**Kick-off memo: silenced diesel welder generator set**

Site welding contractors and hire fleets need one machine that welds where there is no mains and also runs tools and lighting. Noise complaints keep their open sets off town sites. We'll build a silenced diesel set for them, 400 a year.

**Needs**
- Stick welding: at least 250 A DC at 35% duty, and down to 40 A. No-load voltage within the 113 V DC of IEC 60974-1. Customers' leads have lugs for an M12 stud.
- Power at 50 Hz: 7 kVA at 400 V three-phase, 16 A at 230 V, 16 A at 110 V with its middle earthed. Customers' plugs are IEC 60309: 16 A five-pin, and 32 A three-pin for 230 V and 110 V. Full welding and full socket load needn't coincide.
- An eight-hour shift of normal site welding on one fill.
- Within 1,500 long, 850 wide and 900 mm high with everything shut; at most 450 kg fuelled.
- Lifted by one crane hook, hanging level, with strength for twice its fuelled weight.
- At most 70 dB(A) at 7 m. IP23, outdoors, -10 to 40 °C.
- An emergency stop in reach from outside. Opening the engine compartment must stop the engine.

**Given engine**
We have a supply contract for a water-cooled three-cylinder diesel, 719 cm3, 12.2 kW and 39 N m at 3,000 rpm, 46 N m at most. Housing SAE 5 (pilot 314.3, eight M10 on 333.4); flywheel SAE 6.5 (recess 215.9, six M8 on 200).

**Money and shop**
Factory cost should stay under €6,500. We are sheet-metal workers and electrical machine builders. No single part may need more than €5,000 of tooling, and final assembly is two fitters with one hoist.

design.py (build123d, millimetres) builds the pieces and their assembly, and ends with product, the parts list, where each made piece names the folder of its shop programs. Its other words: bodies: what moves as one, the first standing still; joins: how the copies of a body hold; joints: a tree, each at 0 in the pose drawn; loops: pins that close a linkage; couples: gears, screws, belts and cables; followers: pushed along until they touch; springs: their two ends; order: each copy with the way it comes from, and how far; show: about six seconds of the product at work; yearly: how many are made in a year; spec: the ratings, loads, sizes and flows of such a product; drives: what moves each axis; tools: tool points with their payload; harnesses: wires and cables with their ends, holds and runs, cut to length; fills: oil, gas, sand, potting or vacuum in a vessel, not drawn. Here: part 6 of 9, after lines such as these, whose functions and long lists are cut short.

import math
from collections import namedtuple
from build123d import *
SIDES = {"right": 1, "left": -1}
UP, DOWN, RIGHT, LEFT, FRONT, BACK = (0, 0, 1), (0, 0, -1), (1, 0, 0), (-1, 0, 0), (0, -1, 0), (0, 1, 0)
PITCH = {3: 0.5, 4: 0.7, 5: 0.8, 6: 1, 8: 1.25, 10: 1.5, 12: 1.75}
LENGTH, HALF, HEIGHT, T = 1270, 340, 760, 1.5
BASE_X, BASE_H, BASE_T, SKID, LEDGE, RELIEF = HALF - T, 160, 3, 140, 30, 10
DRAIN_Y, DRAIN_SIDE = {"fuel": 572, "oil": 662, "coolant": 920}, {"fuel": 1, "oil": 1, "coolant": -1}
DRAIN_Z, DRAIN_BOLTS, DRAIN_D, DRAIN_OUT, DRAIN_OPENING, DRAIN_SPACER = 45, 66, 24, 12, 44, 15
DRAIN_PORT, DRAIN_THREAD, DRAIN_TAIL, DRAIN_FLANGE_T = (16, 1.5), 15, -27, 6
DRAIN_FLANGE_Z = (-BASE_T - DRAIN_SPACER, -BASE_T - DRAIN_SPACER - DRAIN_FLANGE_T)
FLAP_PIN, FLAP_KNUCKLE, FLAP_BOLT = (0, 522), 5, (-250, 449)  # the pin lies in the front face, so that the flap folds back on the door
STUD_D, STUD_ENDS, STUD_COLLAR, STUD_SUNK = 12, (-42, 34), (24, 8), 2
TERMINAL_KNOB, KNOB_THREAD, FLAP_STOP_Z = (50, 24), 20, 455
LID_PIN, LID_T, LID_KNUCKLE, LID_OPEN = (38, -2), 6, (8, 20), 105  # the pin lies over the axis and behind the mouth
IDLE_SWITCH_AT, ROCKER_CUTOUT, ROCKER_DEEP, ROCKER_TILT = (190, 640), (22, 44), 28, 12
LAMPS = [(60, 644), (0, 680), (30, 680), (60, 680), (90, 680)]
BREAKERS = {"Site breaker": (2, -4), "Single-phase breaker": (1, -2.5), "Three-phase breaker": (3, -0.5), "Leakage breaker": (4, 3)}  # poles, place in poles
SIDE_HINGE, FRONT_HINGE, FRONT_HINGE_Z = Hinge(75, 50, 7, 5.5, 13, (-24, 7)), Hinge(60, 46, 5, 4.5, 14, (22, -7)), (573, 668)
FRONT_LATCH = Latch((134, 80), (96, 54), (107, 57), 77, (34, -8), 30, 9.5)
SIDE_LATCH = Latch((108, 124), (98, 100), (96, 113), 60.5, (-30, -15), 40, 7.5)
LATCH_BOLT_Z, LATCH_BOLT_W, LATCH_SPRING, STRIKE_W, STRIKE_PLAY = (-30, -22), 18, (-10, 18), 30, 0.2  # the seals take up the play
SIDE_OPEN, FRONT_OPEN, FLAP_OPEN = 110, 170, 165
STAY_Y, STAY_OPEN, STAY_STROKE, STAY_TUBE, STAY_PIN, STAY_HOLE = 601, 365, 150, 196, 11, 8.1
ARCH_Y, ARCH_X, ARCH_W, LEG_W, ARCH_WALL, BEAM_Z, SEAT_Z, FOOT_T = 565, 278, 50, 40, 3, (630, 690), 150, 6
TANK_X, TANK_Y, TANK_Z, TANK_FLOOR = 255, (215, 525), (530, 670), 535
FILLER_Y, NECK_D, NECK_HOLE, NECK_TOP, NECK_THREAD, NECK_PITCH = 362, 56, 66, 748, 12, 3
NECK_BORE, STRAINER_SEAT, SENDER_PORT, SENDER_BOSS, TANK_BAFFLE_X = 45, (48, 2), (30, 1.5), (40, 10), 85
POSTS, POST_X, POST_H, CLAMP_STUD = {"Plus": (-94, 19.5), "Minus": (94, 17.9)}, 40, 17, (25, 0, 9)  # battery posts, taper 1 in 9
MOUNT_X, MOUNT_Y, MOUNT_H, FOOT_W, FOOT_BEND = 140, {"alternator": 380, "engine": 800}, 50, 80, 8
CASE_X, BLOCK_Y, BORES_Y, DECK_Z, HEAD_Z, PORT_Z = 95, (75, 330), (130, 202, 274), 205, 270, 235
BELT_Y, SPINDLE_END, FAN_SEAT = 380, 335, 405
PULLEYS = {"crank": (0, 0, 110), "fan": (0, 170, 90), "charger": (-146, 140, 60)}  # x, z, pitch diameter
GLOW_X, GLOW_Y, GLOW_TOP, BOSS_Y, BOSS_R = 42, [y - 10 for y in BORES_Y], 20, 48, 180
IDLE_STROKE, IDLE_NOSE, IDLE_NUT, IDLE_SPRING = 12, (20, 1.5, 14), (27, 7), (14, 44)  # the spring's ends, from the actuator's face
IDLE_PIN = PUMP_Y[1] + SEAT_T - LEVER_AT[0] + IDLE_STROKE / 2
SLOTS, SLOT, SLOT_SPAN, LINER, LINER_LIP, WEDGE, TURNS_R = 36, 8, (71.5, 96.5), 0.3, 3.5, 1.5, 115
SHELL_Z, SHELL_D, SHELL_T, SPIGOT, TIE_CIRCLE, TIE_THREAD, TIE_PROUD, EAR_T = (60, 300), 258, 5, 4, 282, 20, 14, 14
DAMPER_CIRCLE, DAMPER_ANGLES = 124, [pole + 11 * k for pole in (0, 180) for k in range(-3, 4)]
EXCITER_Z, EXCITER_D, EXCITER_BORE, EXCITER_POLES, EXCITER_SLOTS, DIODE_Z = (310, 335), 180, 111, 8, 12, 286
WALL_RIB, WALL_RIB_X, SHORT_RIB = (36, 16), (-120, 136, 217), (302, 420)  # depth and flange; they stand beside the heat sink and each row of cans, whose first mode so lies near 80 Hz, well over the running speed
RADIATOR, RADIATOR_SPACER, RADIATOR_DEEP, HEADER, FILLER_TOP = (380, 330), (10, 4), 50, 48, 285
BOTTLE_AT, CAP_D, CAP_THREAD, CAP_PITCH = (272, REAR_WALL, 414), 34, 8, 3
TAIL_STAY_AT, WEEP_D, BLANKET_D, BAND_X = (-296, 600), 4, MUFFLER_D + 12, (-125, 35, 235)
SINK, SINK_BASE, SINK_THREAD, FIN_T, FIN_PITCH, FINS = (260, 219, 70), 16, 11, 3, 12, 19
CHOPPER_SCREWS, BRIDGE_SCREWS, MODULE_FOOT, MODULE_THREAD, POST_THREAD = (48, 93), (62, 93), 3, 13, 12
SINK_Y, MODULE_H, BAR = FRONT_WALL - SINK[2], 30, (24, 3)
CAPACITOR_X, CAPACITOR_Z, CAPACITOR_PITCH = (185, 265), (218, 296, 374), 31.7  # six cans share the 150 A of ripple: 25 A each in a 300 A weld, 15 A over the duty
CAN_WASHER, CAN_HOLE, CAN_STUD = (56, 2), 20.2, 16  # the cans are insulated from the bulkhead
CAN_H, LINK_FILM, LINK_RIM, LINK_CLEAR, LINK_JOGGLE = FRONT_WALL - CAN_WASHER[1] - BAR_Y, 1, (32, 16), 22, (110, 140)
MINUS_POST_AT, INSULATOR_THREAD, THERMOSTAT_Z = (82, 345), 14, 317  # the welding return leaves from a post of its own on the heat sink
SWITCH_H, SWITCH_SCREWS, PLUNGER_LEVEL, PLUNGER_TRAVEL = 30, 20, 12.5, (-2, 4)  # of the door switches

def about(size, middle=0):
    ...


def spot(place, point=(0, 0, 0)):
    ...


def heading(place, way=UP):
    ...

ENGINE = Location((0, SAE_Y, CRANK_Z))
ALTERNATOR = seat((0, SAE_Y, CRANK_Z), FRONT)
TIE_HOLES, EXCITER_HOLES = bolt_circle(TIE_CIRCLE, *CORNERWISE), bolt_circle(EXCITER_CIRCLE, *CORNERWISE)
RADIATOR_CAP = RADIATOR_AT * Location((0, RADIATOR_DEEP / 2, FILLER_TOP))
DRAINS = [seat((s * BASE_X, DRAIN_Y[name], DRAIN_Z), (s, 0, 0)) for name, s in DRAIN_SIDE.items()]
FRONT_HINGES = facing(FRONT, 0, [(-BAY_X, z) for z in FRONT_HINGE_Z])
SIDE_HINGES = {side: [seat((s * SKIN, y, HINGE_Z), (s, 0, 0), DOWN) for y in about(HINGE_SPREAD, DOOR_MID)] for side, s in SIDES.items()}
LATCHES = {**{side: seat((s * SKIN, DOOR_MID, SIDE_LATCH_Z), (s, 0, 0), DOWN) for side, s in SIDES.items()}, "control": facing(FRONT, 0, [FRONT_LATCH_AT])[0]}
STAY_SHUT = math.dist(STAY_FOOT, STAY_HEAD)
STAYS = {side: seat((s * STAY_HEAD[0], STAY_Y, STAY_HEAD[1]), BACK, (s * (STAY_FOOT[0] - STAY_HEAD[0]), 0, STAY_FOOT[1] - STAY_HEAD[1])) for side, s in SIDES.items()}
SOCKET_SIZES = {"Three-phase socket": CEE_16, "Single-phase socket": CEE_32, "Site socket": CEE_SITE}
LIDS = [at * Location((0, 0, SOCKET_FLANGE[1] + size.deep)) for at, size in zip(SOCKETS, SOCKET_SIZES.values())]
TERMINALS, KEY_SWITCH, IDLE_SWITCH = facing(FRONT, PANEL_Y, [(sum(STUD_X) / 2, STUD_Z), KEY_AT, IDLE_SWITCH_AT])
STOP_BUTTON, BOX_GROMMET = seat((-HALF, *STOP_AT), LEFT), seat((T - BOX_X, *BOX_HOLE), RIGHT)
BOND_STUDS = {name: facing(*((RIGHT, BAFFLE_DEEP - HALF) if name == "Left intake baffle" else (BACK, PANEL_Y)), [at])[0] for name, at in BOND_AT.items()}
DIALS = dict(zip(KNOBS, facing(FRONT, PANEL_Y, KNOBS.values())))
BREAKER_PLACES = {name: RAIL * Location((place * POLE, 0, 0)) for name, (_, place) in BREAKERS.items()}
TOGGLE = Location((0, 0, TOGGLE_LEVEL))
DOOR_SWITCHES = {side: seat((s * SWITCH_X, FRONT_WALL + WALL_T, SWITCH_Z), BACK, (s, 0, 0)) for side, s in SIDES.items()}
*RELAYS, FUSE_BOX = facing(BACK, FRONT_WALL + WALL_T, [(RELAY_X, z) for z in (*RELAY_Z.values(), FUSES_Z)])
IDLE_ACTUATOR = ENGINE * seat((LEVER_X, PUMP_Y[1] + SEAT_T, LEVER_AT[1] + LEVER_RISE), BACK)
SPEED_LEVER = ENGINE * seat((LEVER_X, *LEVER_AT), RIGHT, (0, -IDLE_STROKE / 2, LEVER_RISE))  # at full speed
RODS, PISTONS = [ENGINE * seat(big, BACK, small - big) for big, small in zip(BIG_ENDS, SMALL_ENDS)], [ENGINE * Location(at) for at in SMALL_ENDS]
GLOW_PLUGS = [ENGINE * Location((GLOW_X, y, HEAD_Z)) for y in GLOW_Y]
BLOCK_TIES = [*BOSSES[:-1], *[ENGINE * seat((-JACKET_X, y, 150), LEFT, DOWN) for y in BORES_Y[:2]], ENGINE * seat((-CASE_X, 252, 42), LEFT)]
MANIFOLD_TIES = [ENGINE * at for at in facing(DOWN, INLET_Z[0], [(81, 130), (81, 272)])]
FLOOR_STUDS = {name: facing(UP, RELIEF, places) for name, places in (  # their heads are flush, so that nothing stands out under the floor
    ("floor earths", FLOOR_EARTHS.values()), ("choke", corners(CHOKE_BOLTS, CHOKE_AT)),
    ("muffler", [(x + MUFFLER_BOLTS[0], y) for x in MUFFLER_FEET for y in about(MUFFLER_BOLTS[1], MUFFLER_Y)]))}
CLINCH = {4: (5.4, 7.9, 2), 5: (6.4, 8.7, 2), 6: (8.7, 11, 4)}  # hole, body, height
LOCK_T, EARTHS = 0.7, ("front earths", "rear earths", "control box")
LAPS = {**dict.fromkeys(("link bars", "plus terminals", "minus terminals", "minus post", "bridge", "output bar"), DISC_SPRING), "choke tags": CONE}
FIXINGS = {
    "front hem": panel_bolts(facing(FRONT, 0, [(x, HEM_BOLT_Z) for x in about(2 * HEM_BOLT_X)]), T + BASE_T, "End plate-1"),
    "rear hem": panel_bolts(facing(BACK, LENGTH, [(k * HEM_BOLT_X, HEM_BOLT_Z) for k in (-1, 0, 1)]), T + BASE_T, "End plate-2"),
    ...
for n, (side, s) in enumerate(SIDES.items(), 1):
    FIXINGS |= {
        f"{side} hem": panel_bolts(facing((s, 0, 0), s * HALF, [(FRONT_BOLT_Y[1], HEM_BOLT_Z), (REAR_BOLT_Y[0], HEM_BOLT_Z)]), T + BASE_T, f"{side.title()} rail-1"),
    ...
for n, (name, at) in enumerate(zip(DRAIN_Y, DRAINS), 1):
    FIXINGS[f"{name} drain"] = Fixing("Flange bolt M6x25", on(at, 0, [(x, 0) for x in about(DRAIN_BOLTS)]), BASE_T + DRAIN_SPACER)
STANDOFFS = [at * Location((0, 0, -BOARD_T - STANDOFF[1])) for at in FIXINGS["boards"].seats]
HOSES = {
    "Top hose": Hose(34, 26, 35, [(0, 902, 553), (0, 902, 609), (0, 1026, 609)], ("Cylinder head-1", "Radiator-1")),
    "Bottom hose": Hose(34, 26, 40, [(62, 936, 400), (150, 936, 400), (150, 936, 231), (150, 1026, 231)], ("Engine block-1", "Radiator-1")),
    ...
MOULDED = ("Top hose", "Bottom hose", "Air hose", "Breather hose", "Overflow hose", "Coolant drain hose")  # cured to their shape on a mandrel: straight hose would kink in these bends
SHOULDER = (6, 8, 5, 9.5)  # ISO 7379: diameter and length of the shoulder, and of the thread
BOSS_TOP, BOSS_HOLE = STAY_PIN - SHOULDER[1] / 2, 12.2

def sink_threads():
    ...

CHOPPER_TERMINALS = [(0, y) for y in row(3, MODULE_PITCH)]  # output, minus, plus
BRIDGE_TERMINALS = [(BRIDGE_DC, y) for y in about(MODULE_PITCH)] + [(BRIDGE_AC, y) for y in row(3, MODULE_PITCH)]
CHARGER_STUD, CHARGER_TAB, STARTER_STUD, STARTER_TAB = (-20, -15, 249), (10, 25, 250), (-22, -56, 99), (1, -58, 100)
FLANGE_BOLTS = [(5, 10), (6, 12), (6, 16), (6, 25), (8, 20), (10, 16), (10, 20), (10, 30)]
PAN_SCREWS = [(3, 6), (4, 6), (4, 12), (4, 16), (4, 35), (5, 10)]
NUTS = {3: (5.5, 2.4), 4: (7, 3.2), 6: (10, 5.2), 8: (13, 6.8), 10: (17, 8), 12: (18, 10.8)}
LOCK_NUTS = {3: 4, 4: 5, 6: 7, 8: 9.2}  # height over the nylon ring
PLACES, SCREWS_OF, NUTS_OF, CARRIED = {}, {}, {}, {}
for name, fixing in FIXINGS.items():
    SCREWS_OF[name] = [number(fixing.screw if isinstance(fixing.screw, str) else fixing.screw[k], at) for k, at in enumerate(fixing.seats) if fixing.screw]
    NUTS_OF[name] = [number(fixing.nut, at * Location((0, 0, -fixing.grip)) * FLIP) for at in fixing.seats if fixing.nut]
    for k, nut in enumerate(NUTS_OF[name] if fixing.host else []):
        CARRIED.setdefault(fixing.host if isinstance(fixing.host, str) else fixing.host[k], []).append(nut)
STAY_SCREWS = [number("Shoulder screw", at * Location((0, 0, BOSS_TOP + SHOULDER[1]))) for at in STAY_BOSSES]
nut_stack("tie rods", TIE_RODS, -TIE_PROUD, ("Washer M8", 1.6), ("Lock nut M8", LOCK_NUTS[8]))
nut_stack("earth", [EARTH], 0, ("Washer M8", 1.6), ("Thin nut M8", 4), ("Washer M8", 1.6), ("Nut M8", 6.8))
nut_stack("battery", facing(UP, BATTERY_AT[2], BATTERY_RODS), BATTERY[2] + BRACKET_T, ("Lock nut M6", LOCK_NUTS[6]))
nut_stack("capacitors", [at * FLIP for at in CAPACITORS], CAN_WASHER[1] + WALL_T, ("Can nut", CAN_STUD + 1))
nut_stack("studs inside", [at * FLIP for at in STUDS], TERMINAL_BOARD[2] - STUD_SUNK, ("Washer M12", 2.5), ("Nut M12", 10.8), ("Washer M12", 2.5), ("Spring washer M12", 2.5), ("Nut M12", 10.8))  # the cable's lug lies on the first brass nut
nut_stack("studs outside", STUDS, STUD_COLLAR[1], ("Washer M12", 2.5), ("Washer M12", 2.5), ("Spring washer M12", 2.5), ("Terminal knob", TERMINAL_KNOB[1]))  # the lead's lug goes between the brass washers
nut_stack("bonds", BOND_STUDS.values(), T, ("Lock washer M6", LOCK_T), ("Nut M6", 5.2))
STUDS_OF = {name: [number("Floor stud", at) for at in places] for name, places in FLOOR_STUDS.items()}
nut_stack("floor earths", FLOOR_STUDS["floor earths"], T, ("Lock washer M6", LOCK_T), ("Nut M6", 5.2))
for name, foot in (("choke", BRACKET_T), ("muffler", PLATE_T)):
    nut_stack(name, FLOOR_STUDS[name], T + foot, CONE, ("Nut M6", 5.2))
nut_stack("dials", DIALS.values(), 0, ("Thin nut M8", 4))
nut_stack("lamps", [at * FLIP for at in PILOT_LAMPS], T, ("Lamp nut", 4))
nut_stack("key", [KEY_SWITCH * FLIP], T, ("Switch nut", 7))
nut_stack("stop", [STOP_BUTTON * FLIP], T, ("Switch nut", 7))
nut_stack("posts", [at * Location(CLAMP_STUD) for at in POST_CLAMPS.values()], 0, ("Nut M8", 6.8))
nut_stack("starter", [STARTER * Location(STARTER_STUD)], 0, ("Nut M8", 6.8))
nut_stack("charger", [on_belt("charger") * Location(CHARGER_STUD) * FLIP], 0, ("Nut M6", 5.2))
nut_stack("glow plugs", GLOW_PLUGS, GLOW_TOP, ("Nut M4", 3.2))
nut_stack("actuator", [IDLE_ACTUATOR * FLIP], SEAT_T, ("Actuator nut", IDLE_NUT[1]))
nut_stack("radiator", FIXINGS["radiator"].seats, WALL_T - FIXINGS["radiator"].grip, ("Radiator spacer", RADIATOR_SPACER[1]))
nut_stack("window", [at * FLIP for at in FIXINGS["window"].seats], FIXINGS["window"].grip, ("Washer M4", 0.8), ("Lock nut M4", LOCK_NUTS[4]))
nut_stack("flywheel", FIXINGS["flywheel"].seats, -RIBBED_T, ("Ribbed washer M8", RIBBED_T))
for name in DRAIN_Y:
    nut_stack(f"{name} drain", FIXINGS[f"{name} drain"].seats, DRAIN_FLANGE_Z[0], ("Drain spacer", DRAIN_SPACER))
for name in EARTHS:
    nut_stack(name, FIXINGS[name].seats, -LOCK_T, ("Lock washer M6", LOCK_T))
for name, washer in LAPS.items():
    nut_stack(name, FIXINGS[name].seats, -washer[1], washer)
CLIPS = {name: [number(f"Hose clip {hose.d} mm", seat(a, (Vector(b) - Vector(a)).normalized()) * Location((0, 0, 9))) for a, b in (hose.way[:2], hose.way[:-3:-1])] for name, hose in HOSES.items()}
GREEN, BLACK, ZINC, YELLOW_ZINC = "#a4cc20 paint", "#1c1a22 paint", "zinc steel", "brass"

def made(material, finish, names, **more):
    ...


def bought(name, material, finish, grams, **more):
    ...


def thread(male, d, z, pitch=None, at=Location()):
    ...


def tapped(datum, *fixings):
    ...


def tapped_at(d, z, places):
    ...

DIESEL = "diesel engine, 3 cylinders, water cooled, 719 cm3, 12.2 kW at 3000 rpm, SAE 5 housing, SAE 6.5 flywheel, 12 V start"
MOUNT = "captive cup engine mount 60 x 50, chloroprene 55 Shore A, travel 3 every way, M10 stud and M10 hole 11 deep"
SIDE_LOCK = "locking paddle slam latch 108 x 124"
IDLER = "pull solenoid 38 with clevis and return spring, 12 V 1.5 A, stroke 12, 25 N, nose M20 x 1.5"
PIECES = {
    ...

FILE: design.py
    **made("aluminium A356", "aluminium", "Alternator fan"),
    **made("aluminium 1350", "aluminium", "Damper plate, Damper bar"),
    **made("aluminium 6063-T6", "aluminium", "Heat sink, Coil retainer"),
    **made("electrical steel M400-50A", "steel", "Stator core, Rotor core, Exciter stator core, Exciter rotor core, Choke core, Choke yoke"),
    **made("copper winding", "copper", "Welding winding, Auxiliary winding, Field coil, Exciter coil, Exciter rotor winding, Choke coil"),
    **made("aramid paper", "#e8dfc0 plastic", "Slot liner, Exciter liner, Retainer liner, Link film"),
    **made("pultruded GRP", "#e8dfc0 plastic", "Slot separator"),
    **made("insulation winding", "#e8dfc0 plastic", "Phase barrier, Pole insulation, Exciter pole insulation"),
    **made("G10 laminate", "#b8c090 plastic", "Slot wedge, Exciter wedge, Choke spacer, Choke former"),
    **made("phenolic laminate", "#4a2c1a plastic", "Terminal board"),
    **made("steel C45", "steel", "Rotor shaft, Drive hub"),
    **made("spring steel", "blackened steel", "Drive disc"),
    **made("copper ETP", "copper", "Plus link bar, Minus link bar, Output bar, Choke tag"),
    **made("brass C360", "brass", "Welding stud"),
    **made("FR4", "#1c6030 plastic", "Control board, Regulator board"),
    **bought(DIESEL, "cast iron", "dark grey paint", {"Engine block": 26400, "Crankshaft": 20500, "Cylinder head": 9000, "Exhaust manifold": 2100, "Injection pump": 2600, "Fan pulley": 700}),
    **bought(DIESEL, "steel", "dark grey paint", {"Connecting rod": 300, "Oil pan": 1600, "Oil filter": 350, "Starter": 3000, "Stop solenoid": 300, "Charging pulley": 350, "Charger bracket": 550}),
    **bought(DIESEL, "aluminium", "aluminium", {"Piston": 300, "Rocker cover": 700, "Inlet manifold": 500, "Charging alternator": 1750}),
    **bought(DIESEL, "polypropylene", "white plastic", {"Cooling fan": 300}),
    **bought(DIESEL, "steel", ZINC, {"Oil switch": 45, "Coolant switch": 35, "Dipstick": 80, "Speed lever": 60}),
    **bought(IDLER, "steel", ZINC, {"Idle actuator": 390, "Idle plunger": 100}),
    **bought(IDLER, "spring steel", "steel", {"Idle spring": 2.5}),  # 38 long when free: 9 N on the full speed stop, 22 N at idle
    **bought("lock nut M20 x 1.5, 27 across flats", "steel", ZINC, {"Actuator nut": 17}),
    **bought("grooved clevis pin 5 x 14", "steel", ZINC, {"Clevis pin": 2.7}),
    **bought("glow plug M10 x 1.25, 11 V 7 A", "steel", ZINC, {"Glow plug": 25}),
    **bought("busbar for three glow plugs, 72 apart, brass strip 10 x 1", "brass", "brass", {"Glow rail": 13}),
    **bought("V-belt Z, 10 x 6, inside length 775", "rubber", "black rubber", {"Fan belt": 50}, flexible=True),
    **bought("radiator 380 x 330 x 32, 14 kW", "aluminium", "black paint", {"Radiator": 2200}),
    **bought("radiator screw cap M34 x 3, 0.9 bar", "nylon", "black plastic", {"Radiator cap": 25}),
    **bought("coolant overflow bottle 0.45 L", "polyethylene", "white plastic", {"Overflow bottle": 110}),
    **bought("air cleaner 110, paper element, 1.2 m3 a minute", "polypropylene", "black plastic", {"Air cleaner": 850}),
    **bought("diesel filter with water trap and cock, 8 mm tails", "aluminium", "aluminium", {"Fuel filter": 380}),
    **bought("fuel level sender 138, M30 x 1.5, 12 V", "aluminium", "aluminium", {"Fuel sender": 110}),
    **bought("vented fuel cap M56 x 3 with NBR seal", "zinc", "chrome", {"Fuel cap": 210}),
    **bought("exhaust bellows 38 x 230, stainless, 37 folds 8 deep, wall 0.25, in knitted braid, one end slit", "stainless steel 304", "stainless steel", {"Flex joint": 250, "Flex braid": 90}, flexible=True),
    **bought("exhaust band clamp 40", "stainless steel 304", "stainless steel", {"Exhaust clamp": 7.5}, flexible=True),
    **bought("woven glass lagging tape 50 x 2 with high-temperature silicate cement, 550 C", "fabric", "#d8d4c8 plastic", {"Exhaust wrap": 70, "Inlet wrap": 145, "Tailpipe wrap": 225}),
    **bought("glass fibre blanket 480 x 410 x 6, faced with aluminium foil, 550 C", "fabric", "aluminium", {"Muffler blanket": 260}),
    **bought("ball-lock band clamp 8 x 0.3 x 520", "stainless steel 304", "stainless steel", {"Blanket band": 11}, flexible=True),
    **bought("starter battery 12 V 45 Ah, 238 x 129 x 220", "polypropylene", "black plastic", {"Battery": 11500}),
    **bought(MOUNT, "steel", ZINC, {"Mount foot": 220, "Mount cap": 100}),
    **bought(MOUNT, "rubber", "black rubber", {"Mount rubber": 77}, flexible=True),
    **bought("gas spring with eyes 6/15, stroke 150, length 365, 250 N", "steel", "black paint", {"Stay tube": 90, "Stay rod": 47}),
    **bought("shoulder screw 6 x 8, M5, ISO 7379", "steel", "blackened steel", {"Shoulder screw": 5.5}),
    **bought("butt hinge 75 x 50", "stainless steel 304", "stainless steel", {"Side hinge fixed leaf": 32, "Side hinge moving leaf": 24}),
    **bought("butt hinge 60 x 46", "stainless steel 304", "stainless steel", {"Control hinge fixed leaf": 20, "Control hinge moving leaf": 17}),
    **bought("continuous hinge 525 x 1", "steel", GREEN, {"Flap hinge fixed leaf": 200, "Flap hinge moving leaf": 110}),
    **bought(SIDE_LOCK, "steel", "black paint", {"Side latch case": 300, "Side latch paddle": 110, "Side latch bolt": 80, "Side latch spring": 0.8}),
    **bought(SIDE_LOCK, "zinc", "chrome", {"Side latch lock": 35}),
    **bought("paddle slam latch 134 x 80", "nylon", "black plastic", {"Control latch case": 60, "Control latch paddle": 15, "Control latch bolt": 12}),
    **bought("paddle slam latch 134 x 80", "spring steel", "steel", {"Control latch spring": 0.8}),
    **bought("plunger limit switch 12 V 3 A, IP65", "nylon", "black plastic", {"Door switch": 70, "Door switch plunger": 3}),
    **bought("potentiometer 10 k, 0.5 W, 270 degrees, bush M8, knurled shaft 6", "steel", ZINC, {"Potentiometer": 16, "Potentiometer shaft": 5}),
    **bought("pointer knob 32 for a knurled 6 shaft", "ABS", "black plastic", {"Knob": 10}),
    **bought("key switch 22 mm, stop, run, start, 12 V 10 A", "zinc", "chrome", {"Key switch": 45, "Key": 20}),
    **bought("emergency stop 22 mm, mushroom 40, latching, IP65", "nylon", "#c0281e plastic", {"Stop switch": 15, "Stop button": 20}),
    **bought("contact block, 2 normally open, 10 A: one shuts at run and start, one at start", "nylon", "black plastic", {"Contact block": 25}),
    **bought("contact block, 2 normally closed, positive opening to IEC 60947-5-1 annex K, 10 A", "nylon", "#c0281e plastic", {"Stop contact block": 25}),
    **bought("ring nut M22 x 1", "nylon", "black plastic", {"Switch nut": 2}),
    **bought("LED pilot lamp 12 mm, 12 V 0.2 W", "polycarbonate", "#b02018 plastic", {"Lamp": 5}),
    **bought("LED pilot lamp 12 mm, green, 12 V 0.2 W", "polycarbonate", "#1c7040 plastic", {"Run lamp": 5}),
    **bought("panel nut M12 x 1", "brass", "brass", {"Lamp nut": 3}),
    **bought("panel meter 48 x 48, 12 V 1 W, with clip", "ABS", "black plastic", {"Meter": 70, "Meter clip": 5}),
    **bought("hat rail 35 x 7.5, 216 long", "steel", ZINC, {"Breaker rail": 76}),
    **bought("residual current breaker with overload trip, 4 poles, 400 V 20 A, curve C, 30 mA, 6 kA", "nylon", "light grey plastic", {"Leakage breaker": 430, "Leakage breaker toggle": 10}),
    **bought("circuit breaker, 3 poles, 400 V 13 A, curve B, 6 kA", "nylon", "light grey plastic", {"Three-phase breaker": 315, "Three-phase breaker toggle": 8}),
    **bought("circuit breaker, 1 pole, 230 V 20 A, curve Z, 6 kA", "nylon", "light grey plastic", {"Single-phase breaker": 110, "Single-phase breaker toggle": 2}),  # it trips before the leakage breaker does
    **bought("residual current breaker with overload trip, 2 poles, 110 V 20 A, 30 mA, 6 kA", "nylon", "light grey plastic", {"Site breaker": 220, "Site breaker toggle": 5}),
    **bought("rocker switch, 1 pole, 12 V 10 A, snap-in 22 x 44", "nylon", "black plastic", {"Idle switch": 22, "Idle switch rocker": 6}),
    **bought("panel socket IEC 60309 with sprung lid, IP44, 400 V 16 A, 5 poles", "nylon", "#c0281e plastic", {"Three-phase socket": 150, "Three-phase socket lid": 12}),
    **bought("panel socket IEC 60309 with sprung lid, IP44, 230 V 32 A, 3 poles", "nylon", "#2050b0 plastic", {"Single-phase socket": 180, "Single-phase socket lid": 12}),
    **bought("panel socket IEC 60309 with sprung lid, IP44, 110 V 32 A, 3 poles", "nylon", "#e8c020 plastic", {"Site socket": 180, "Site socket lid": 12}),
    **bought("insulating star knob 50 x 24 with blind brass bush M12", "bakelite", "black plastic", {"Terminal knob": 48}),
    **bought("IGBT chopper module 62 mm, 600 V 400 A", "PBT", "white plastic", {"Chopper module": 340}),
    **bought("three-phase diode bridge module 80 mm, 400 V 300 A", "PBT", "black plastic", {"Bridge module": 520}),
    **bought("electrolytic capacitor 22000 uF 100 V, can 76 x 98, stud M12", "aluminium", "#203070 plastic", {"Capacitor": 620}),
    **bought("insulating shoulder washer 12.3 x 56 x 2 for a can's stud", "nylon", "white plastic", {"Can washer": 5.6}),
    **bought("insulating cap nut M12 with flange 30, for a can's stud", "nylon", "white plastic", {"Can nut": 5.6}),
    **bought("copper spacer ring 6.4 x 14 x 4, tinned", "copper", "copper", {"Link spacer": 4.3}),
    **bought("flameproof resistor 4.7 kohm 2 W, sleeved, on a ring lug M6", "ceramic", "black plastic", {"Sense resistor": 2.5}),
    **bought("polypropylene snubber capacitor 2.2 uF 630 V, tabs for M6 at 28", "PBT", "#c0281e plastic", {"Snubber": 45}),
    **bought("Hall current sensor 400 A, 12 V", "PBT", "#2050b0 plastic", {"Current sensor": 70}),
    **bought("standoff insulator 30, M6", "polyester", "#a02818 plastic", {"Bar insulator": 30}),
    **bought("wirewound resistor in an aluminium case, 330 ohm, 100 W", "aluminium", "brass", {"Bleeder": 115}),
    **bought("bimetal thermostat, opens at 85 C, stud M4, tabs 4.8", "aluminium", "aluminium", {"Thermostat": 7}),
    **bought("plug-in comb busbar, 3 phases, 7 pins at 17.8, 400 V 63 A", "PVC", "light grey plastic", {"Comb": 80}),
    **bought("screw terminal strip, 4 poles, 10 mm2, 450 V 57 A", "nylon", "white plastic", {"Terminal strip": 60}),
    **bought("current transformer strip, 4 cores at 14, 30 A, 1000 to 1, windows 9, with leads", "PBT", "black plastic", {"Load sensor": 45}),
    **bought("automotive relay 12 V 40 A, ISO 7588, with bracket and coil diode", "nylon", "black plastic", {"Relay": 35}),
    **bought("blade fuse box, 4 ways, common feed M5, 32 V 65 A", "nylon", "black plastic", {"Fuse box": 75}),
    **bought("blade fuse 25 A, ISO 8820-3", "nylon", "white plastic", {"Power fuse": 1.5}),
    **bought("blade fuse 7.5 A, ISO 8820-3", "nylon", "#7a4a20 plastic", {"Control fuse": 1.5}),
    **bought("battery post clamp, plus, with stud M8", "brass", "brass", {"Plus clamp": 85}),
    **bought("battery post clamp, minus, with stud M8", "brass", "brass", {"Minus clamp": 90}),
    **bought("insulating cap for a battery post clamp", "rubber NBR", "#c0281e rubber", {"Post cover": 16}, flexible=True),
    **bought("insulating cap for a battery post clamp, black", "rubber NBR", "black rubber", {"Minus post cover": 16}, flexible=True),
    **bought("screw mount for cable ties, M6, heat stabilised", "nylon", "black plastic", {"Tie mount": 1.5}),
    **bought("rotating rectifier, 6 diodes, 600 V 25 A, with varistor", "aluminium", "aluminium", {"Rotating rectifier": 130}),
    **bought("parallel key 12 x 8 x 56, DIN 6885 A", "steel", "steel", {"Shaft key": 40}),
    **bought("parallel key 10 x 8 x 36, DIN 6885 A", "steel", "steel", {"Exciter key": 21}),
    **bought("shaft circlip DIN 471 35 x 1.5, groove 33 x 1.6", "spring steel", "blackened steel", {"Circlip": 4}, flexible=True),
    **bought("screw plug M16 x 1.5 with sealing ring, DIN 910", "steel", YELLOW_ZINC, {"Drain plug": 38}),
    **bought("push-in grommet 66 x 56", "rubber NBR", "black rubber", {"Neck grommet": 14}),
    **bought("push-in grommet 35 x 22, slit", "rubber EPDM", "black rubber", {"Cable grommet": 8}),
    **bought("push-in grommet 35 x 17, slit", "rubber EPDM", "black rubber", {"Stator grommet": 9}),
    **bought("push-in grommet 35 x 14, slit", "rubber EPDM", "black rubber", {"Loom grommet": 9}),
    **bought("push-in grommet 35 x 7, slit", "rubber EPDM", "black rubber", {"Box grommet": 10}),
    **bought("push-in grommet 35 x 19", "rubber EPDM", "black rubber", {"Hose grommet": 8}),
    **bought("P-clip 19, band 12 x 0.6, for M6", "steel", ZINC, {"P-clip": 5.5}, flexible=True),
    **bought("P-clip 22, band 15, EPDM lined, for M6, DIN 3016", "steel", ZINC, {"Lead clip": 10}, flexible=True),
    **bought("P-clip 22, band 15, EPDM lined, for M6, DIN 3016", "rubber EPDM", "black rubber", {"Lead clip liner": 2.5}),
    **bought("P-clip 13, band 15, EPDM lined, for M6, DIN 3016", "steel", ZINC, {"Cable clip": 7.5}, flexible=True),
    **bought("P-clip 13, band 15, EPDM lined, for M6, DIN 3016", "rubber EPDM", "black rubber", {"Cable clip liner": 1.5}),
    **bought("spacer sleeve 6.4 x 12 x 15", "steel", "blackened steel", {"Drain spacer": 9.5}),
    **bought("spacer sleeve 6.4 x 10 x 4", "steel", ZINC, {"Radiator spacer": 1.5}),
    **bought("self-adhesive aluminised glass cloth 230 x 120 x 0.5, 550 C", "fabric", "aluminium", {"Heat foil": 15}),
    **bought("block magnet 25 x 6 x 2, magnetised through its thickness, 300 C", "magnet SmCo", "steel", {"Exciter magnet": 2.5}),
    **bought("grooved pin 6 x 12, round head, steel, ISO 8746", "mild steel", ZINC, {"Core pin": 4.1}),
    **bought("filler strainer 44 x 90, rim 48, with nylon gauze", "nylon", "white plastic", {"Fuel strainer": 12}),
    **bought("exhaust gasket 82 x 82 x 1, four holes at 58, graphite on steel", "steel", "dark grey paint", {"Exhaust gasket": 20}),
    **bought("closed-end blind rivet 2.4 x 6", "aluminium", "aluminium", {"Blind rivet": 0.15}, set=True),
    **bought("toothed lock washer 6.4, DIN 6797 A, for earth lugs", "spring steel", ZINC, {"Lock washer M6": 0.3}),
    **bought("ribbed lock washer 8.4 x 13 x 0.8, pressed flat", "spring steel", "blackened steel", {"Ribbed washer M8": 0.5}),
    **bought("conical washer 6.4 x 14 x 1.5, DIN 6796, pressed flat", "spring steel", ZINC, {"Conical washer M6": 1.4}),
    **bought("disc spring 6.2 x 12.5 x 1, flat at 1.7 kN", "spring steel", ZINC, {"Disc spring M6": 0.7}),
    **bought("lock washer 12.2 x 21.1 x 2.5, DIN 127 B, pressed flat", "spring steel", ZINC, {"Spring washer M12": 4.5}),
    **bought("hexagon nut M12, brass, ISO 4032", "brass", "brass", {"Nut M12": 16}, threads=[thread(False, 12, (0, NUTS[12][1]))]),
    **bought("washer 13 x 24 x 2.5, brass, ISO 7089", "brass", "brass", {"Washer M12": 6.8}),
    **bought("hexagon weld nut M10, DIN 929", "steel", BLACK, {"Weld nut M10": 11}),
    **{f"Pan screw M{d}x{long}": {"bought": f"ISO7045 M{d}x{long}"} for d, long in PAN_SCREWS},
    **{f"Latch screw {size}": {"bought": f"ISO7045 {size}"} for size in ("M3x10", "M4x8")},
    **{f"Clinch nut M{d}": {"bought": f"CLINCH M{d}"} for d in CLINCH},
    **{f"Nut M{d}": {"bought": f"ISO4032 M{d}"} for d in (4, 6, 8)},
    **{f"Lock nut M{d}": {"bought": f"ISO{10511 if d < 5 else 7040} M{d}"} for d in LOCK_NUTS},
    **{f"Washer M{d}": {"bought": f"ISO7089 M{d}"} for d in (4, 8)},
    **{f"Bearing {race} ring": {"bought": "BEARING 6306"} for race in ("inner", "outer")},
    "Bearing O-ring": {"bought": "ORING 72x2.5"},
    "Button screw M4x12": {"bought": "ISO7380 M4x12", "finish": "blackened steel"},
    "Cap screw M6x12": {"bought": "ISO4762 M6x12"},
    "Cap screw M5x35": {"bought": "ISO4762 M5x35"},
    "Cap screw M8x16": {"bought": "ISO4762 M8x16"},
    "Hex bolt M6x65": {"bought": "ISO4017 M6x65"},
    "Earth stud": {"bought": "ISO4017 M8x20"},
    **{name: {"bought": "STUD M6x12"} for name in ("Bond stud", "Floor stud")},
    "Thin nut M8": {"bought": "ISO4035 M8"},
    "Tie rod": {"bought": "ROD M8x285"},
    "Battery rod": {"bought": "ROD M6x226"},
    "Standoff": {"bought": "STANDOFF M3x10"},
    "Stay clip": {"bought": "DIN6799 5"},
    "Clevis clip": {"bought": "DIN6799 4"},
}
for (d, long), grams in zip(FLANGE_BOLTS, (4, 8, 9, 11, 18, 27, 29, 35)):
    PIECES |= bought(f"hex flange bolt M{d} x {long}, class 8.8, zinc plated, DIN 6921", "steel", YELLOW_ZINC, {f"Flange bolt M{d}x{long}": grams}, threads=[thread(True, d, (0, -long))])
for name, hose in HOSES.items():
    rubber = "EPDM" if name.split()[0] in ("Top", "Bottom", "Air", "Overflow", "Coolant") else "NBR"
    long = sum(map(math.dist, hose.way, hose.way[1:]))
    kind = f"moulded {rubber} elbow hose" if name in MOULDED else f"{rubber} hose"
    PIECES |= bought(f"{kind} {hose.bore} x {hose.d}, {long:.0f} long", f"rubber {rubber}", "black rubber", {name: round(long * (hose.d**2 - hose.bore**2) / 1000)}, flexible=True)
    PIECES |= bought(f"worm drive hose clip {hose.d}, 9 wide", "stainless steel 304", "stainless steel", {f"Hose clip {hose.d} mm": round(1.5 + hose.d / 6.4, 1)}, flexible=True)

for name, threads in {
    "Engine block": tapped(ENGINE, "adaptor", "engine feet", "engine earth", "block ties"),
    "Inlet manifold": tapped(ENGINE, "manifold ties"),
    "Injection pump": tapped(ENGINE, "actuator bracket"),
    "Idle actuator": [thread(True, IDLE_NOSE[0], (0, -IDLE_NOSE[2]), IDLE_NOSE[1])],
    "Actuator nut": [thread(False, IDLE_NOSE[0], (0, IDLE_NUT[1]), IDLE_NOSE[1])],
    "Starter": [thread(True, 8, (0, 12), at=Location(STARTER_STUD))],
    "Charging alternator": [thread(True, 6, (0, -10), at=Location(CHARGER_STUD))],
    "Glow plug": [thread(True, 10, (0, -12), 1.25), thread(True, 4, (GLOW_TOP - 1, GLOW_TOP + 6))],
    "Cylinder head": [thread(False, 10, (0, -15), 1.25, ENGINE.inverse() * at) for at in GLOW_PLUGS],
    **{f"{pole} clamp": [thread(True, 8, (0, 12), at=Location(CLAMP_STUD))] for pole in POSTS},
    "Fuse box": tapped(FUSE_BOX, "fuse feed"),
    "Thermostat": [thread(True, 4, (0, -6))],
    "Crankshaft": tapped(ENGINE, "flywheel"),
    "Exhaust manifold": tapped(ENGINE, "exhaust flange"),
    "Drive hub": tapped(ALTERNATOR, "hub"),
    "Adaptor": tapped_at(8, (SHELL_Z[0], SHELL_Z[0] - TIE_THREAD), TIE_HOLES) + tapped(ALTERNATOR, "screens"),
    "End bracket": tapped(ALTERNATOR, "exciter"),
    "Heat sink": [thread(False, d, (0, -SINK_THREAD), at=Location(at)) for d, at in sink_threads()],
    "Chopper module": tapped_at(6, (MODULE_H, MODULE_H - MODULE_THREAD), CHOPPER_TERMINALS),
    "Bridge module": tapped_at(6, (MODULE_H, MODULE_H - MODULE_THREAD), BRIDGE_TERMINALS),
    "Capacitor": [thread(True, 12, (0, -CAN_STUD))] + tapped_at(6, (CAN_H, CAN_H - POST_THREAD), [(x, 0) for x in about(CAPACITOR_PITCH)]),
    "Can nut": [thread(False, 12, (0, CAN_STUD - 2))],
    "Bar insulator": [thread(True, 6, (0, -8)), thread(False, 6, (MODULE_H, MODULE_H - INSULATOR_THREAD))],
    "Mount foot": [thread(True, 10, (0, -28))],
    "Mount cap": [thread(False, 10, (MOUNT_H, MOUNT_H - 11))],
    "Weld nut M10": [thread(False, 10, (0, 8))],
    "Stay boss": [thread(False, SHOULDER[2], (BOSS_TOP, -ARCH_WALL))],
    "Shoulder screw": [thread(True, SHOULDER[2], (-SHOULDER[1], -SHOULDER[1] - SHOULDER[3]))],
    "Drain boss": [thread(False, DRAIN_PORT[0], (DRAIN_OUT, DRAIN_OUT - DRAIN_THREAD), DRAIN_PORT[1])],
    "Drain plug": [thread(True, DRAIN_PORT[0], (0, -12), DRAIN_PORT[1])],
    "Drain flange": tapped_at(6, DRAIN_FLANGE_Z, [(x, 0) for x in about(DRAIN_BOLTS)]),
    "Welding stud": [thread(True, STUD_D, (STUD_COLLAR[1], STUD_ENDS[1])), thread(True, STUD_D, (0, STUD_ENDS[0]))],
    "Terminal knob": [thread(False, STUD_D, (0, KNOB_THREAD))],
    "Filler neck": [thread(True, NECK_D, (NECK_TOP - TANK_Z[1], NECK_TOP - TANK_Z[1] - NECK_THREAD - NECK_PITCH), NECK_PITCH)],
    "Fuel cap": [thread(False, NECK_D, (0, -NECK_THREAD), NECK_PITCH)],
    "Radiator": [thread(True, CAP_D, (FILLER_TOP, FILLER_TOP - 10), CAP_PITCH, Location((0, RADIATOR_DEEP / 2)))],
    "Radiator cap": [thread(False, CAP_D, (0, -CAP_THREAD), CAP_PITCH)],
    "Sender boss": [thread(False, SENDER_PORT[0], (SENDER_BOSS[1], -T), SENDER_PORT[1])],
    "Fuel sender": [thread(True, SENDER_PORT[0], (0, -11), SENDER_PORT[1])],
    "Potentiometer": [thread(True, 8, (-T, 6.5))],
    **{name: [thread(True, 22, (0, -16), 1)] for name in ("Key switch", "Stop switch")},
    "Switch nut": [thread(False, 22, (0, 7), 1)],
    **{name: [thread(True, 12, (0, -12), 1)] for name in ("Run lamp", "Lamp")},
    "Lamp nut": [thread(False, 12, (0, 4), 1)],
}.items():
    PIECES[name]["threads"] = threads


# Joins, bodies and joints

def each(piece, count):
    return [f"{piece}-{n}" for n in range(1, count + 1)]


def nth(names, n=1):
    return [f"{name}-{n}" for name in names.split(", ")]


def joined(how, copy, others):
    return [[other, copy, how] for other in others]


def fasteners(*fixings):
    return [copy for name in fixings for copy in SCREWS_OF[name] + NUTS_OF[name] + NUTS_OF.get((name, 0), []) + NUTS_OF.get((name, 1), [])]


def joint(name, kind, base, at, axis, span=None, **more):
    """A joint that has the name of the body it moves."""
    return {"name": name, "type": kind, "on": base, "moves": name, "at": list(at), "axis": list(axis), **({"range": list(span)} if span else {}), **more}


MEMBERS = each("Mount member", 2) + each("Bulkhead member", 2)
WALL_RIBS = each("Wall rib", len(WALL_RIB_X))
FUSES = each("Power fuse", 3) + ["Control fuse-1"]
PANEL_LAMPS = ["Run lamp-1", *each("Lamp", len(LAMPS) - 1)]
JOINS = [  # screws that have no lock washer or lock nut, but for that of the flap, go in with thread glue, which isn't listed
    *[[nut, host, "weld" if nut.startswith("Weld") else "press"] for host, nuts in CARRIED.items() for nut in nuts],  # a clinch nut holds by the sheet that flows into its undercut
    *joined("weld", "Floor-1", nth("Right rail, Left rail") + each("End plate", 2) + MEMBERS + ["Drain nipple-3"]),
    ["Battery tray-1", "Mount member-1", "weld"],
    ["Earth stud-1", "End plate-1", "weld"],
    *joined("press", "Floor-1", sum(STUDS_OF.values(), [])),  # clinched
    *[[*nth("Drain flange, Drain boss", n), "weld"] for n, _ in enumerate(DRAINS, 1)],
    *joined("weld", "Front panel-1", each("Handle pad", 2) + nth("Right intake baffle, Left intake baffle, Control hood, Handle")),
    ["Door stop-1", "Control hood-1", "weld"],
    ["Panel frame-1", "Control box-1", "weld"],
    *joined("weld", "Output panel-1", nth("Flap tab, Flap stop")),
    ["Door seal-1", "Door stop-1", "glue"],
    *[[f"Bond stud-{n}", f"{panel}-1", "press"] for n, panel in enumerate(BOND_STUDS, 1)],  # clinched
    ["Idle switch-1", "Control panel-1", "snap"],
    *joined("glue", "Front panel-1", each("Jamb seal", 2) + ["Front lining-1"]),
    *joined("glue", "Rear panel-1", ["Jamb seal-3", "Jamb seal-4", "Rear lining-1"]),
    *joined("weld", "Roof-1", nth("Right roof stiffener, Left roof stiffener") + each("Well wall", 2)),
    *joined("weld", "Well floor-1", each("Well wall", 2) + ["Drain nipple-2"]),
    ["Well wall-1", "Well wall-2", "weld"],
    ["Roof lining-1", "Roof-1", "glue"],
    ["Flap hinge moving leaf-1", "Terminal flap-1", "weld"],
    *joined("weld", "Handle-1", each("Handle pad", 2)),
    *joined("weld", "Arch beam-1", each("Arch leg", 2) + each("Radiator stay", 2) + nth("Lifting loop, Cleaner bracket")),
    ["Filter bracket-1", "Arch leg-1", "weld"],
    ["Loop seal-1", "Arch beam-1", "glue"],
    ["P-clip-1", "Tank drain hose-1", "clamp"],
    ["P-clip-2", "Well drain hose-1", "clamp"],
    *joined("weld", "Tank cover-1", nth("Tank trough, Filler neck, Sender boss")),
    *joined("weld", "Tank trough-1", each("Fuel nipple", 2) + each("Tank baffle", 2) + ["Drain nipple-1"]),
    *joined("weld", "Front bulkhead-1", WALL_RIBS + nth("Short wall rib, Cross rib, Wall tab")),
    *joined("weld", "Cross rib-1", WALL_RIBS),
    ["Intake ring-1", "Front bulkhead-1", "glue"],
    *joined("press", "Front bulkhead-1", each("Standoff", len(STANDOFFS))),  # clinched
    *joined("weld", "Rear bulkhead-1", nth("Fan shroud, Pad shield")),
    ["Radiator pad-1", "Rear bulkhead-1", "glue"],
    ["Heat foil-1", "Door lining-2", "glue"],
    *joined("weld", "Muffler shell-1", nth("Muffler head, Muffler end") + each("Muffler baffle", 2) + each("Muffler foot", 2)),
    *joined("weld", "Muffler head-1", nth("Muffler inlet, Tailpipe")),
    ["Tailpipe stay-1", "Tailpipe-1", "weld"],
    *joined("clamp", "Muffler blanket-1", each("Blanket band", len(BAND_X))),
    *joined("weld", "Exhaust pipe-1", nth("Exhaust flange, Flex joint")),
    ["Exhaust wrap-1", "Exhaust pipe-1", "glue"],
    ["Inlet wrap-1", "Muffler inlet-1", "glue"],
    ["Tailpipe wrap-1", "Tailpipe-1", "glue"],
    *joined("clamp", "Flex joint-1", nth("Exhaust clamp, Muffler inlet")),
    *joined("weld", "Stator shell-1", nth("Alternator foot, Lead box, Sling lug") + ["Stator tab-2", "Stator tab-3"]),
    ["Stator tab-1", "Lead box-1", "weld"],
    ["Stator core-1", "Stator shell-1", "press"],
    *joined("press", "Stator core-1", each("Core pin", 2)),
    *joined("glue", "Stator core-1", each("Slot liner", SLOTS) + each("Slot wedge", SLOTS)),  # varnish bonds each winding to all that it touches
    *joined("glue", "Slot liner-1", nth("Welding winding, Auxiliary winding")),
    *joined("glue", "Welding winding-1", each("Slot separator", SLOTS) + each("Phase barrier", 2)),
    *joined("glue", "Auxiliary winding-1", each("Phase barrier", 2)),
    *joined("press", "Bearing O-ring-1", nth("End bracket, Bearing outer ring")),
    *joined("glue", "Exciter stator core-1", each("Exciter pole insulation", EXCITER_POLES) + each("Exciter magnet", 2)),
    *[[*nth("Exciter coil, Exciter pole insulation", n + 1), "glue"] for n in range(EXCITER_POLES)],
    *joined("press", "Rotor shaft-1", nth("Rotor core, Drive hub, Alternator fan, Bearing inner ring")),
    ["Circlip-1", "Rotor shaft-1", "snap"],
    *[pair for plate in each("Damper plate", 2) for pair in joined("weld", plate, each("Damper bar", len(DAMPER_ANGLES)))],
    *joined("glue", "Rotor core-1", each("Pole insulation", 2)),
    *[pair for n in (1, 2) for pair in joined("glue", f"Field coil-{n}", nth("Pole insulation, Retainer liner", n))],
    *[[*nth("Coil retainer, Retainer liner", n), "glue"] for n in (1, 2)],
    *joined("glue", "Exciter rotor core-1", each("Exciter liner", EXCITER_SLOTS) + each("Exciter wedge", EXCITER_SLOTS)),
    ["Exciter rotor winding-1", "Exciter liner-1", "glue"],
    *joined("glue", "Choke core-1", nth("Choke spacer, Choke former")),
    ["Choke coil-1", "Choke former-1", "glue"],
    *joined("weld", "Choke coil-1", each("Choke tag", 2)),
    *joined("clamp", "Battery-1", nth("Plus clamp, Minus clamp")),
    ["Post cover-1", "Plus clamp-1", "press"],
    ["Minus post cover-1", "Minus clamp-1", "press"],
    *joined("press", "Fuse box-1", FUSES),  # the blades go into spring contacts
    *joined("press", "Comb-1", nth("Single-phase breaker, Three-phase breaker, Leakage breaker")),  # the pins go into spring contacts
    *[[*nth("Meter clip, Meter", n), "clamp"] for n in (1, 2)],
    ["Contact block-1", "Key switch-1", "snap"],
    ["Stop contact block-1", "Stop switch-1", "snap"],
    *joined("snap", "Breaker rail-1", nth(", ".join(BREAKERS))),
    *[[f"{name}-1", other, "clamp"] for name, hose in HOSES.items() for other in (*hose.ends, *CLIPS[name])],
]
ROTOR = nth("Rotor shaft, Shaft key, Exciter key, Circlip, Drive hub, Alternator fan, Rotor core, Rotating rectifier, Exciter rotor core, Exciter rotor winding, Bearing inner ring")
ROTOR += each("Exciter liner", EXCITER_SLOTS) + each("Exciter wedge", EXCITER_SLOTS)
BODIES = {
    "frame": ["Floor-1"],
    "crank": ["Crankshaft-1", *ROTOR, *[copy for n in (1, 2) for copy in nth("Drive disc, Damper plate, Pole insulation, Field coil, Retainer liner, Coil retainer", n)],
              *each("Damper bar", len(DAMPER_ANGLES)), *fasteners("hub", "flywheel")],
    "fan": nth("Fan pulley, Cooling fan"),
    "charger": ["Charging pulley-1"],
    "idler": nth("Idle plunger, Clevis pin, Clevis clip"),
    "speed lever": ["Speed lever-1"],
    "control door": [*nth("Control door, Window, Window gasket, Control latch case, Control latch spring"), *each("Control hinge moving leaf", 2), *fasteners("window", "control door leaves", "control latch")],
    "control paddle": ["Control latch paddle-1"],
    "control bolt": ["Control latch bolt-1"],
    "flap": nth("Terminal flap, Flap hinge moving leaf"),
    "flap screw": SCREWS_OF["flap"],
    "key": ["Key-1"],
    "emergency stop": ["Stop button-1"],
    "idle switch": ["Idle switch rocker-1"],
    "fuel cap": ["Fuel cap-1"],
    "radiator cap": ["Radiator cap-1"],
}
FLAP_SCREW_OUT = 12 * 360
JOINTS = [
    joint("crank", "hinge", "frame", spot(ENGINE), FRONT),
    *[joint(name, "hinge", "frame", spot(ENGINE, (PULLEYS[name][0], BELT_Y, PULLEYS[name][1])), FRONT) for name in ("fan", "charger")],
    joint("idler", "slide", "frame", spot(IDLE_ACTUATOR), BACK, (0, IDLE_STROKE)),
    joint("speed lever", "hinge", "frame", spot(SPEED_LEVER), LEFT),
    joint("control door", "hinge", "frame", spot(FRONT_HINGES[0], (0, 0, FRONT_HINGE.knuckle / 2)), DOWN, (0, FRONT_OPEN), after={"control paddle": FRONT_LATCH.lift}, holds_by="hand"),
    joint("flap screw", "screw", "frame", spot(FIXINGS["flap"].seats[0]), FRONT, (0, FLAP_SCREW_OUT), pitch=PITCH[6], comes_out=True),
    joint("flap", "hinge", "frame", (0, *FLAP_PIN), LEFT, (0, FLAP_OPEN), after={"flap screw": FLAP_SCREW_OUT}, holds_by="hand"),
    joint("key", "hinge", "frame", spot(KEY_SWITCH), BACK, (-45, 45), holds_by=nth("Key switch, Key")),  # it stays at stop and run, and springs back from start
    joint("emergency stop", "slide", "frame", spot(STOP_BUTTON), RIGHT, (0, 5), holds_by=nth("Stop switch, Stop button")),
    joint("idle switch", "hinge", "frame", spot(IDLE_SWITCH), RIGHT, (0, 2 * ROCKER_TILT), holds_by=nth("Idle switch, Idle switch rocker")),
    joint("fuel cap", "screw", "frame", (0, FILLER_Y, NECK_TOP), UP, (0, 360 * NECK_THREAD / NECK_PITCH), pitch=NECK_PITCH, comes_out=True),
    joint("radiator cap", "screw", "frame", spot(RADIATOR_CAP), UP, (0, 360 * CAP_THREAD / CAP_PITCH), pitch=CAP_PITCH, comes_out=True),
]
LOOPS = [{"between": ["speed lever", "idler"], "type": "slot", "at": spot(IDLE_ACTUATOR, (0, 0, -IDLE_PIN)), "axis": list(RIGHT), "along": heading(SPEED_LEVER, RIGHT)}]
SPRINGS = [{"copy": "Idle spring-1", "from": ["frame", spot(IDLE_ACTUATOR, (0, 0, -IDLE_SPRING[0]))], "to": ["idler", spot(IDLE_ACTUATOR, (0, 0, -IDLE_SPRING[1]))]}]
FOLLOWERS = []
for n, (side, s) in enumerate(SIDES.items(), 1):
    door = f"{side.title()} door-1"
    JOINS += [
        *joined("weld", f"{side.title()} rail-1", each("End plate", 2) + MEMBERS + nth("Arch seat, Rail gusset", n) + [f"Rail gusset-{n + 2}"]),
        *joined("weld", f"Arch leg-{n}", nth("Arch foot, Tank rail, Stay boss, Hose tab", n)),
        *joined("weld", door, nth("Door duct, Door rib, Door stiffener, Stay bracket", n)),
        *joined("glue", door, nth("Door lining, Sill seal", n)),
        *joined("glue", f"{side.title()} roof stiffener-1", nth("Skirt lining, Head seal", n)),
        [*nth("Stay pin, Stay bracket", n), "weld"],
        [*nth("Duct lining, Door duct", n), "glue"],
    ]
    BODIES |= {
        f"{side} door": [door, *nth("Door duct, Duct lining, Door rib, Door stiffener, Door lining, Sill seal, Stay bracket, Stay pin, Stay clip, Side latch case, Side latch spring", n),
                         *each("Side hinge moving leaf", 2 * n)[-2:], *fasteners(f"{side} door leaves", f"{side} latch")],
        f"{side} paddle": nth("Side latch paddle, Side latch lock", n),
        f"{side} bolt": [f"Side latch bolt-{n}"],
        f"{side} stay": [f"Stay tube-{n}"],
        f"{side} stay rod": [f"Stay rod-{n}"],
        f"{side} interlock": [f"Door switch plunger-{n}"],
    }
    JOINTS += [
        joint(f"{side} door", "hinge", "frame", spot(SIDE_HINGES[side][0], (0, 0, SIDE_HINGE.knuckle / 2)), (0, -s, 0), (0, SIDE_OPEN), after={f"{side} paddle": SIDE_LATCH.lift}),
        joint(f"{side} stay", "hinge", f"{side} door", spot(STAYS[side]), BACK),
        joint(f"{side} stay rod", "slide", f"{side} stay", spot(STAYS[side]), heading(STAYS[side], RIGHT), (STAY_OPEN - STAY_STROKE - STAY_SHUT, STAY_OPEN - STAY_SHUT)),
        joint(f"{side} interlock", "slide", "frame", spot(DOOR_SWITCHES[side], (0, 0, PLUNGER_LEVEL)), (s, 0, 0), PLUNGER_TRAVEL),
    ]
    LOOPS.append({"between": [f"{side} stay rod", "frame"], "at": spot(STAYS[side], (STAY_SHUT, 0, 0)), "axis": list(BACK)})
    SPRINGS.append({"copy": f"Stay rod-{n}", "from": [f"{side} door", spot(STAYS[side])], "to": ["frame", spot(STAYS[side], (STAY_SHUT, 0, 0))]})  # the spring is the gas behind the rod
    FOLLOWERS.append({"joint": f"{side} interlock", "between": [f"Door switch plunger-{n}", door], "toward": 1})
BODIES["left door"].append("Heat foil-1")
for name, latch, piece, n, axis in (("right", SIDE_LATCH, "Side latch", 1, FRONT), ("left", SIDE_LATCH, "Side latch", 2, FRONT), ("control", FRONT_LATCH, "Control latch", 1, BACK)):
    place = LATCHES[name]
    heel, toe = [spot(place, (x, 0, sum(LATCH_BOLT_Z) / 2)) for x in LATCH_SPRING]
    JOINTS += [
        joint(f"{name} paddle", "hinge", f"{name} door", spot(place, (latch.pivot[0], 0, latch.pivot[1])), heading(place, axis), (0, latch.lift), holds_by="hand"),
        joint(f"{name} bolt", "slide", f"{name} door", toe, heading(place, LEFT), (0, latch.travel)),
    ]
    FOLLOWERS.append({"joint": f"{name} bolt", "between": [f"{piece} bolt-{n}", f"{piece} paddle-{n}"], "toward": -1})
    SPRINGS.append({"copy": f"{piece} spring-{n}", "from": [f"{name} door", heel], "to": [f"{name} bolt", toe]})
for n, (rod, piston) in enumerate(zip(RODS, PISTONS), 1):
    BODIES |= {f"rod {n}": [f"Connecting rod-{n}"], f"piston {n}": [f"Piston-{n}"]}
    JOINTS += [joint(f"rod {n}", "hinge", "crank", spot(rod), FRONT), joint(f"piston {n}", "slide", "frame", spot(piston), UP)]
    LOOPS.append({"between": [f"rod {n}", f"piston {n}"], "at": spot(piston), "axis": list(FRONT)})
for n, (name, place) in enumerate(DIALS.items(), 1):
    BODIES[name] = nth("Knob, Potentiometer shaft", n)
    JOINS.append([*BODIES[name], "press"])  # the knurl stays undrawn
    JOINTS.append(joint(name, "hinge", "frame", spot(place), BACK, (-135, 135), holds_by=nth("Potentiometer, Potentiometer shaft", n)))
for name, place in zip(SOCKET_SIZES, LIDS):
    BODIES[f"{name.lower()} lid"] = [f"{name} lid-1"]
    JOINTS.append(joint(f"{name.lower()} lid", "hinge", "frame", spot(place, (0, *LID_PIN)), heading(place, LEFT), (0, LID_OPEN), holds_by="hand"))
for name, place in BREAKER_PLACES.items():
    BODIES[name.lower()] = [f"{name} toggle-1"]
    JOINTS.append(joint(name.lower(), "hinge", "frame", spot(place * TOGGLE), RIGHT, (0, 60), holds_by=nth(f"{name}, {name} toggle")))


# Order of assembly. Each helper gives a list of steps.

def put(what, way=None, travel=0, **more):
    return [{"put": [what] if isinstance(what, str) else what, **({"from": list(way), "travel": travel} if way else {}), **more}]


def unit(name, steps, way=None, travel=0, **more):
    """Built aside, then put in as one."""
    return [{"group": name, "steps": sum(steps, [])}] + put(f"@{name}", way, travel, **more)


def drive_in(names, travel=None):
    """Fasteners, each along its own axis."""
    ways = {}
    for copy in names:
        kind, n = copy.rsplit("-", 1)
        long = kind.rpartition("x")[2]
        ways.setdefault((tuple(heading(PLACES[kind][int(n) - 1])), travel or (int(long) + 2 if long.isdigit() else 6)), []).append(copy)
    return [step for (way, far), group in ways.items() for step in put(group, way, far)]


def screw(*fixings):
    return [step for name in fixings for step in run_on(name, 6) * (name in EARTHS or name in LAPS) + drive_in(SCREWS_OF[name]) + drive_in([] if FIXINGS[name].host else NUTS_OF[name], 12)]


def screw_round(name, x, y=None):
    """Upright screws, or washers and nuts, under something: they come down at x on their own side, and at y."""
    rows, seats = ([NUTS_OF[name, 0], NUTS_OF[name, 1]], FLOOR_STUDS[name]) if name in FLOOR_STUDS else ([SCREWS_OF[name]], FIXINGS[name].seats)
    return [step for names in rows for copy, at in zip(names, map(spot, seats))
            for step in put(copy, path=[[0, 0, 25], *([[0, y - at[1], 0]] if y else []), [math.copysign(x, at[0]) - at[0], 0, 0], [0, 0, HEIGHT]])]


def run_on(name, travel):
    return [step for k in range(5) for step in drive_in(NUTS_OF.get((name, k), []), travel)]


def clinched(copy):
    return put(copy) + drive_in(CARRIED[copy])


def with_nuts(copy, way=None, travel=0, **more):
    return unit(f"{copy.lower().replace('-', ' ')} with nuts", [clinched(copy)], way, travel, **more)


def bonded(panel):
    """The earth stud of a panel, pressed in from its far face, with toothed washer and nut."""
    k = list(BOND_STUDS).index(panel)
    return put(f"Bond stud-{k + 1}", heading(BOND_STUDS[panel], DOWN), 14) + drive_in([NUTS_OF["bonds", 0][k]], 14) + drive_in([NUTS_OF["bonds", 1][k]], 14)


def lay(*hoses):
    return [step for name in hoses for step in put(f"{name}-1", in_place="threaded") + put(CLIPS[name], in_place="opened")]


def swing_in(parts, name, latch):
    """A latch goes into its cut-out bolt first."""
    place = LATCHES[name]
    tilted = place * Location((0, 0, 0), (0, 25, 0))
    return put(parts, heading(tilted, (-1, 0, 0.3)), 50, turn={"at": spot(place, (latch.flange[0] / 2, 0, 0)), "axis": heading(place, BACK), "angle": 25}) + screw(f"{name} latch")


def side_door_steps(side, n):
    """The door is hung, and raised to its full opening. There the eyes lie as far apart as the gas stay is long, so that it goes on without load."""
    s = SIDES[side]
    out, inward = (s, 0, 0), (-s, 0, 0)
    leaves = [copy for k in (2 * n - 1, 2 * n) for copy in nth("Side hinge fixed leaf, Side hinge moving leaf", k)]
    raised = {copy: [300 * s, 0, 500] for copy in BODIES[f"{side} door"] if copy != f"Stay clip-{n}"}
    return sum([
        unit(f"{side} door", [
            clinched(f"{side.title()} door-1"), with_nuts(f"Door stiffener-{n}", inward, 50), put(nth("Door duct, Door rib, Stay bracket", n), inward, 50), put(f"Stay pin-{n}", BACK, 10),
            put(f"Duct lining-{n}", UP, 180), put(nth("Door lining, Sill seal", n), inward, 70), put("Heat foil-1", inward, 70) * (side == "left"),
            put(leaves, out, 20), screw(f"{side} door leaves"),
        ], out, 100), screw(f"{side} roof leaves"),
        swing_in(nth("Side latch case, Side latch paddle, Side latch bolt, Side latch lock, Side latch spring", n), side, SIDE_LATCH),
        put(nth("Stay tube, Stay rod", n), path=[[0, 15, 0], [150 * s, 0, 0]], aside=raised),
        put(f"Stay clip-{n}", path=[[-8, 0, 0], [0, 15, 0], [150 * s, 0, 0]], aside=raised),
        put(STAY_SCREWS[n - 1], path=[[0, 20, 0], [150 * s, 0, 0]], aside=raised),
    ], [])


ENGINE_PARTS = [copy for name, piece in PIECES.items() if piece.get("bought") == DIESEL for copy in each(name, len(BORES_Y) if name in ("Piston", "Connecting rod") else 1)]
ORDER = sum([
    put("Floor-1"), put(sum(STUDS_OF.values(), []), DOWN, 14), run_on("floor earths", 14), put("Drain nipple-3", UP, 30), *[with_nuts(member, UP, 60) for member in MEMBERS], with_nuts("Battery tray-1", UP, 30),
    unit("right side", [clinched("Right rail-1"), with_nuts("Arch seat-1", LEFT, 150), put(each("Rail gusset", 4)[::2], LEFT, 150)], RIGHT, 150),
    unit("left side", [clinched("Left rail-1"), with_nuts("Arch seat-2", RIGHT, 150), put(each("Rail gusset", 4)[1::2], RIGHT, 150)], LEFT, 150),
    unit("front end", [clinched("End plate-1"), put("Earth stud-1", BACK, 50)], FRONT, 50), with_nuts("End plate-2", BACK, 50),
    *[unit(f"{name} drain", [put(f"Drain boss-{n}"), put(f"Drain flange-{n}", (-s, 0, 0), 40), run_on(f"{name} drain", 30)], path=[[-150 * s, 0, 0], [0, 0, BASE_H]])
      + screw(f"{name} drain") + put(f"Drain plug-{n}", (s, 0, 0), 20) for n, (name, s) in enumerate(DRAIN_SIDE.items(), 1)],
    *[put(nth("Mount foot, Mount rubber, Mount cap", n), UP, 40) for n in range(1, 5)],
    unit("power unit", [
        put(ENGINE_PARTS), put("Fan belt-1", in_place="wound"),  # it is laid on with the charging alternator swung in
        put("Engine foot-1", RIGHT, 100), put("Engine foot-2", LEFT, 100), screw("engine feet"), put(each("Glow plug", 3), UP, 45), put("Glow rail-1", UP, 10),
        *[run_on(name, 14) for name in ("starter", "charger", "glow plugs")], *[put(f"Tie mount-{n}", heading(at), 20) for n, at in enumerate(BLOCK_TIES + MANIFOLD_TIES, 1)],
        screw("block ties", "manifold ties", "engine earth"),
        unit("idler", [put("Actuator bracket-1"), put(nth("Idle actuator, Idle plunger, Idle spring"), BACK, 70), run_on("actuator", 60)], path=[[0, 18, 0], [80, 0, 0]]), screw("actuator bracket"),
        put("Clevis pin-1", RIGHT, 20), put("Clevis clip-1", UP, 10),
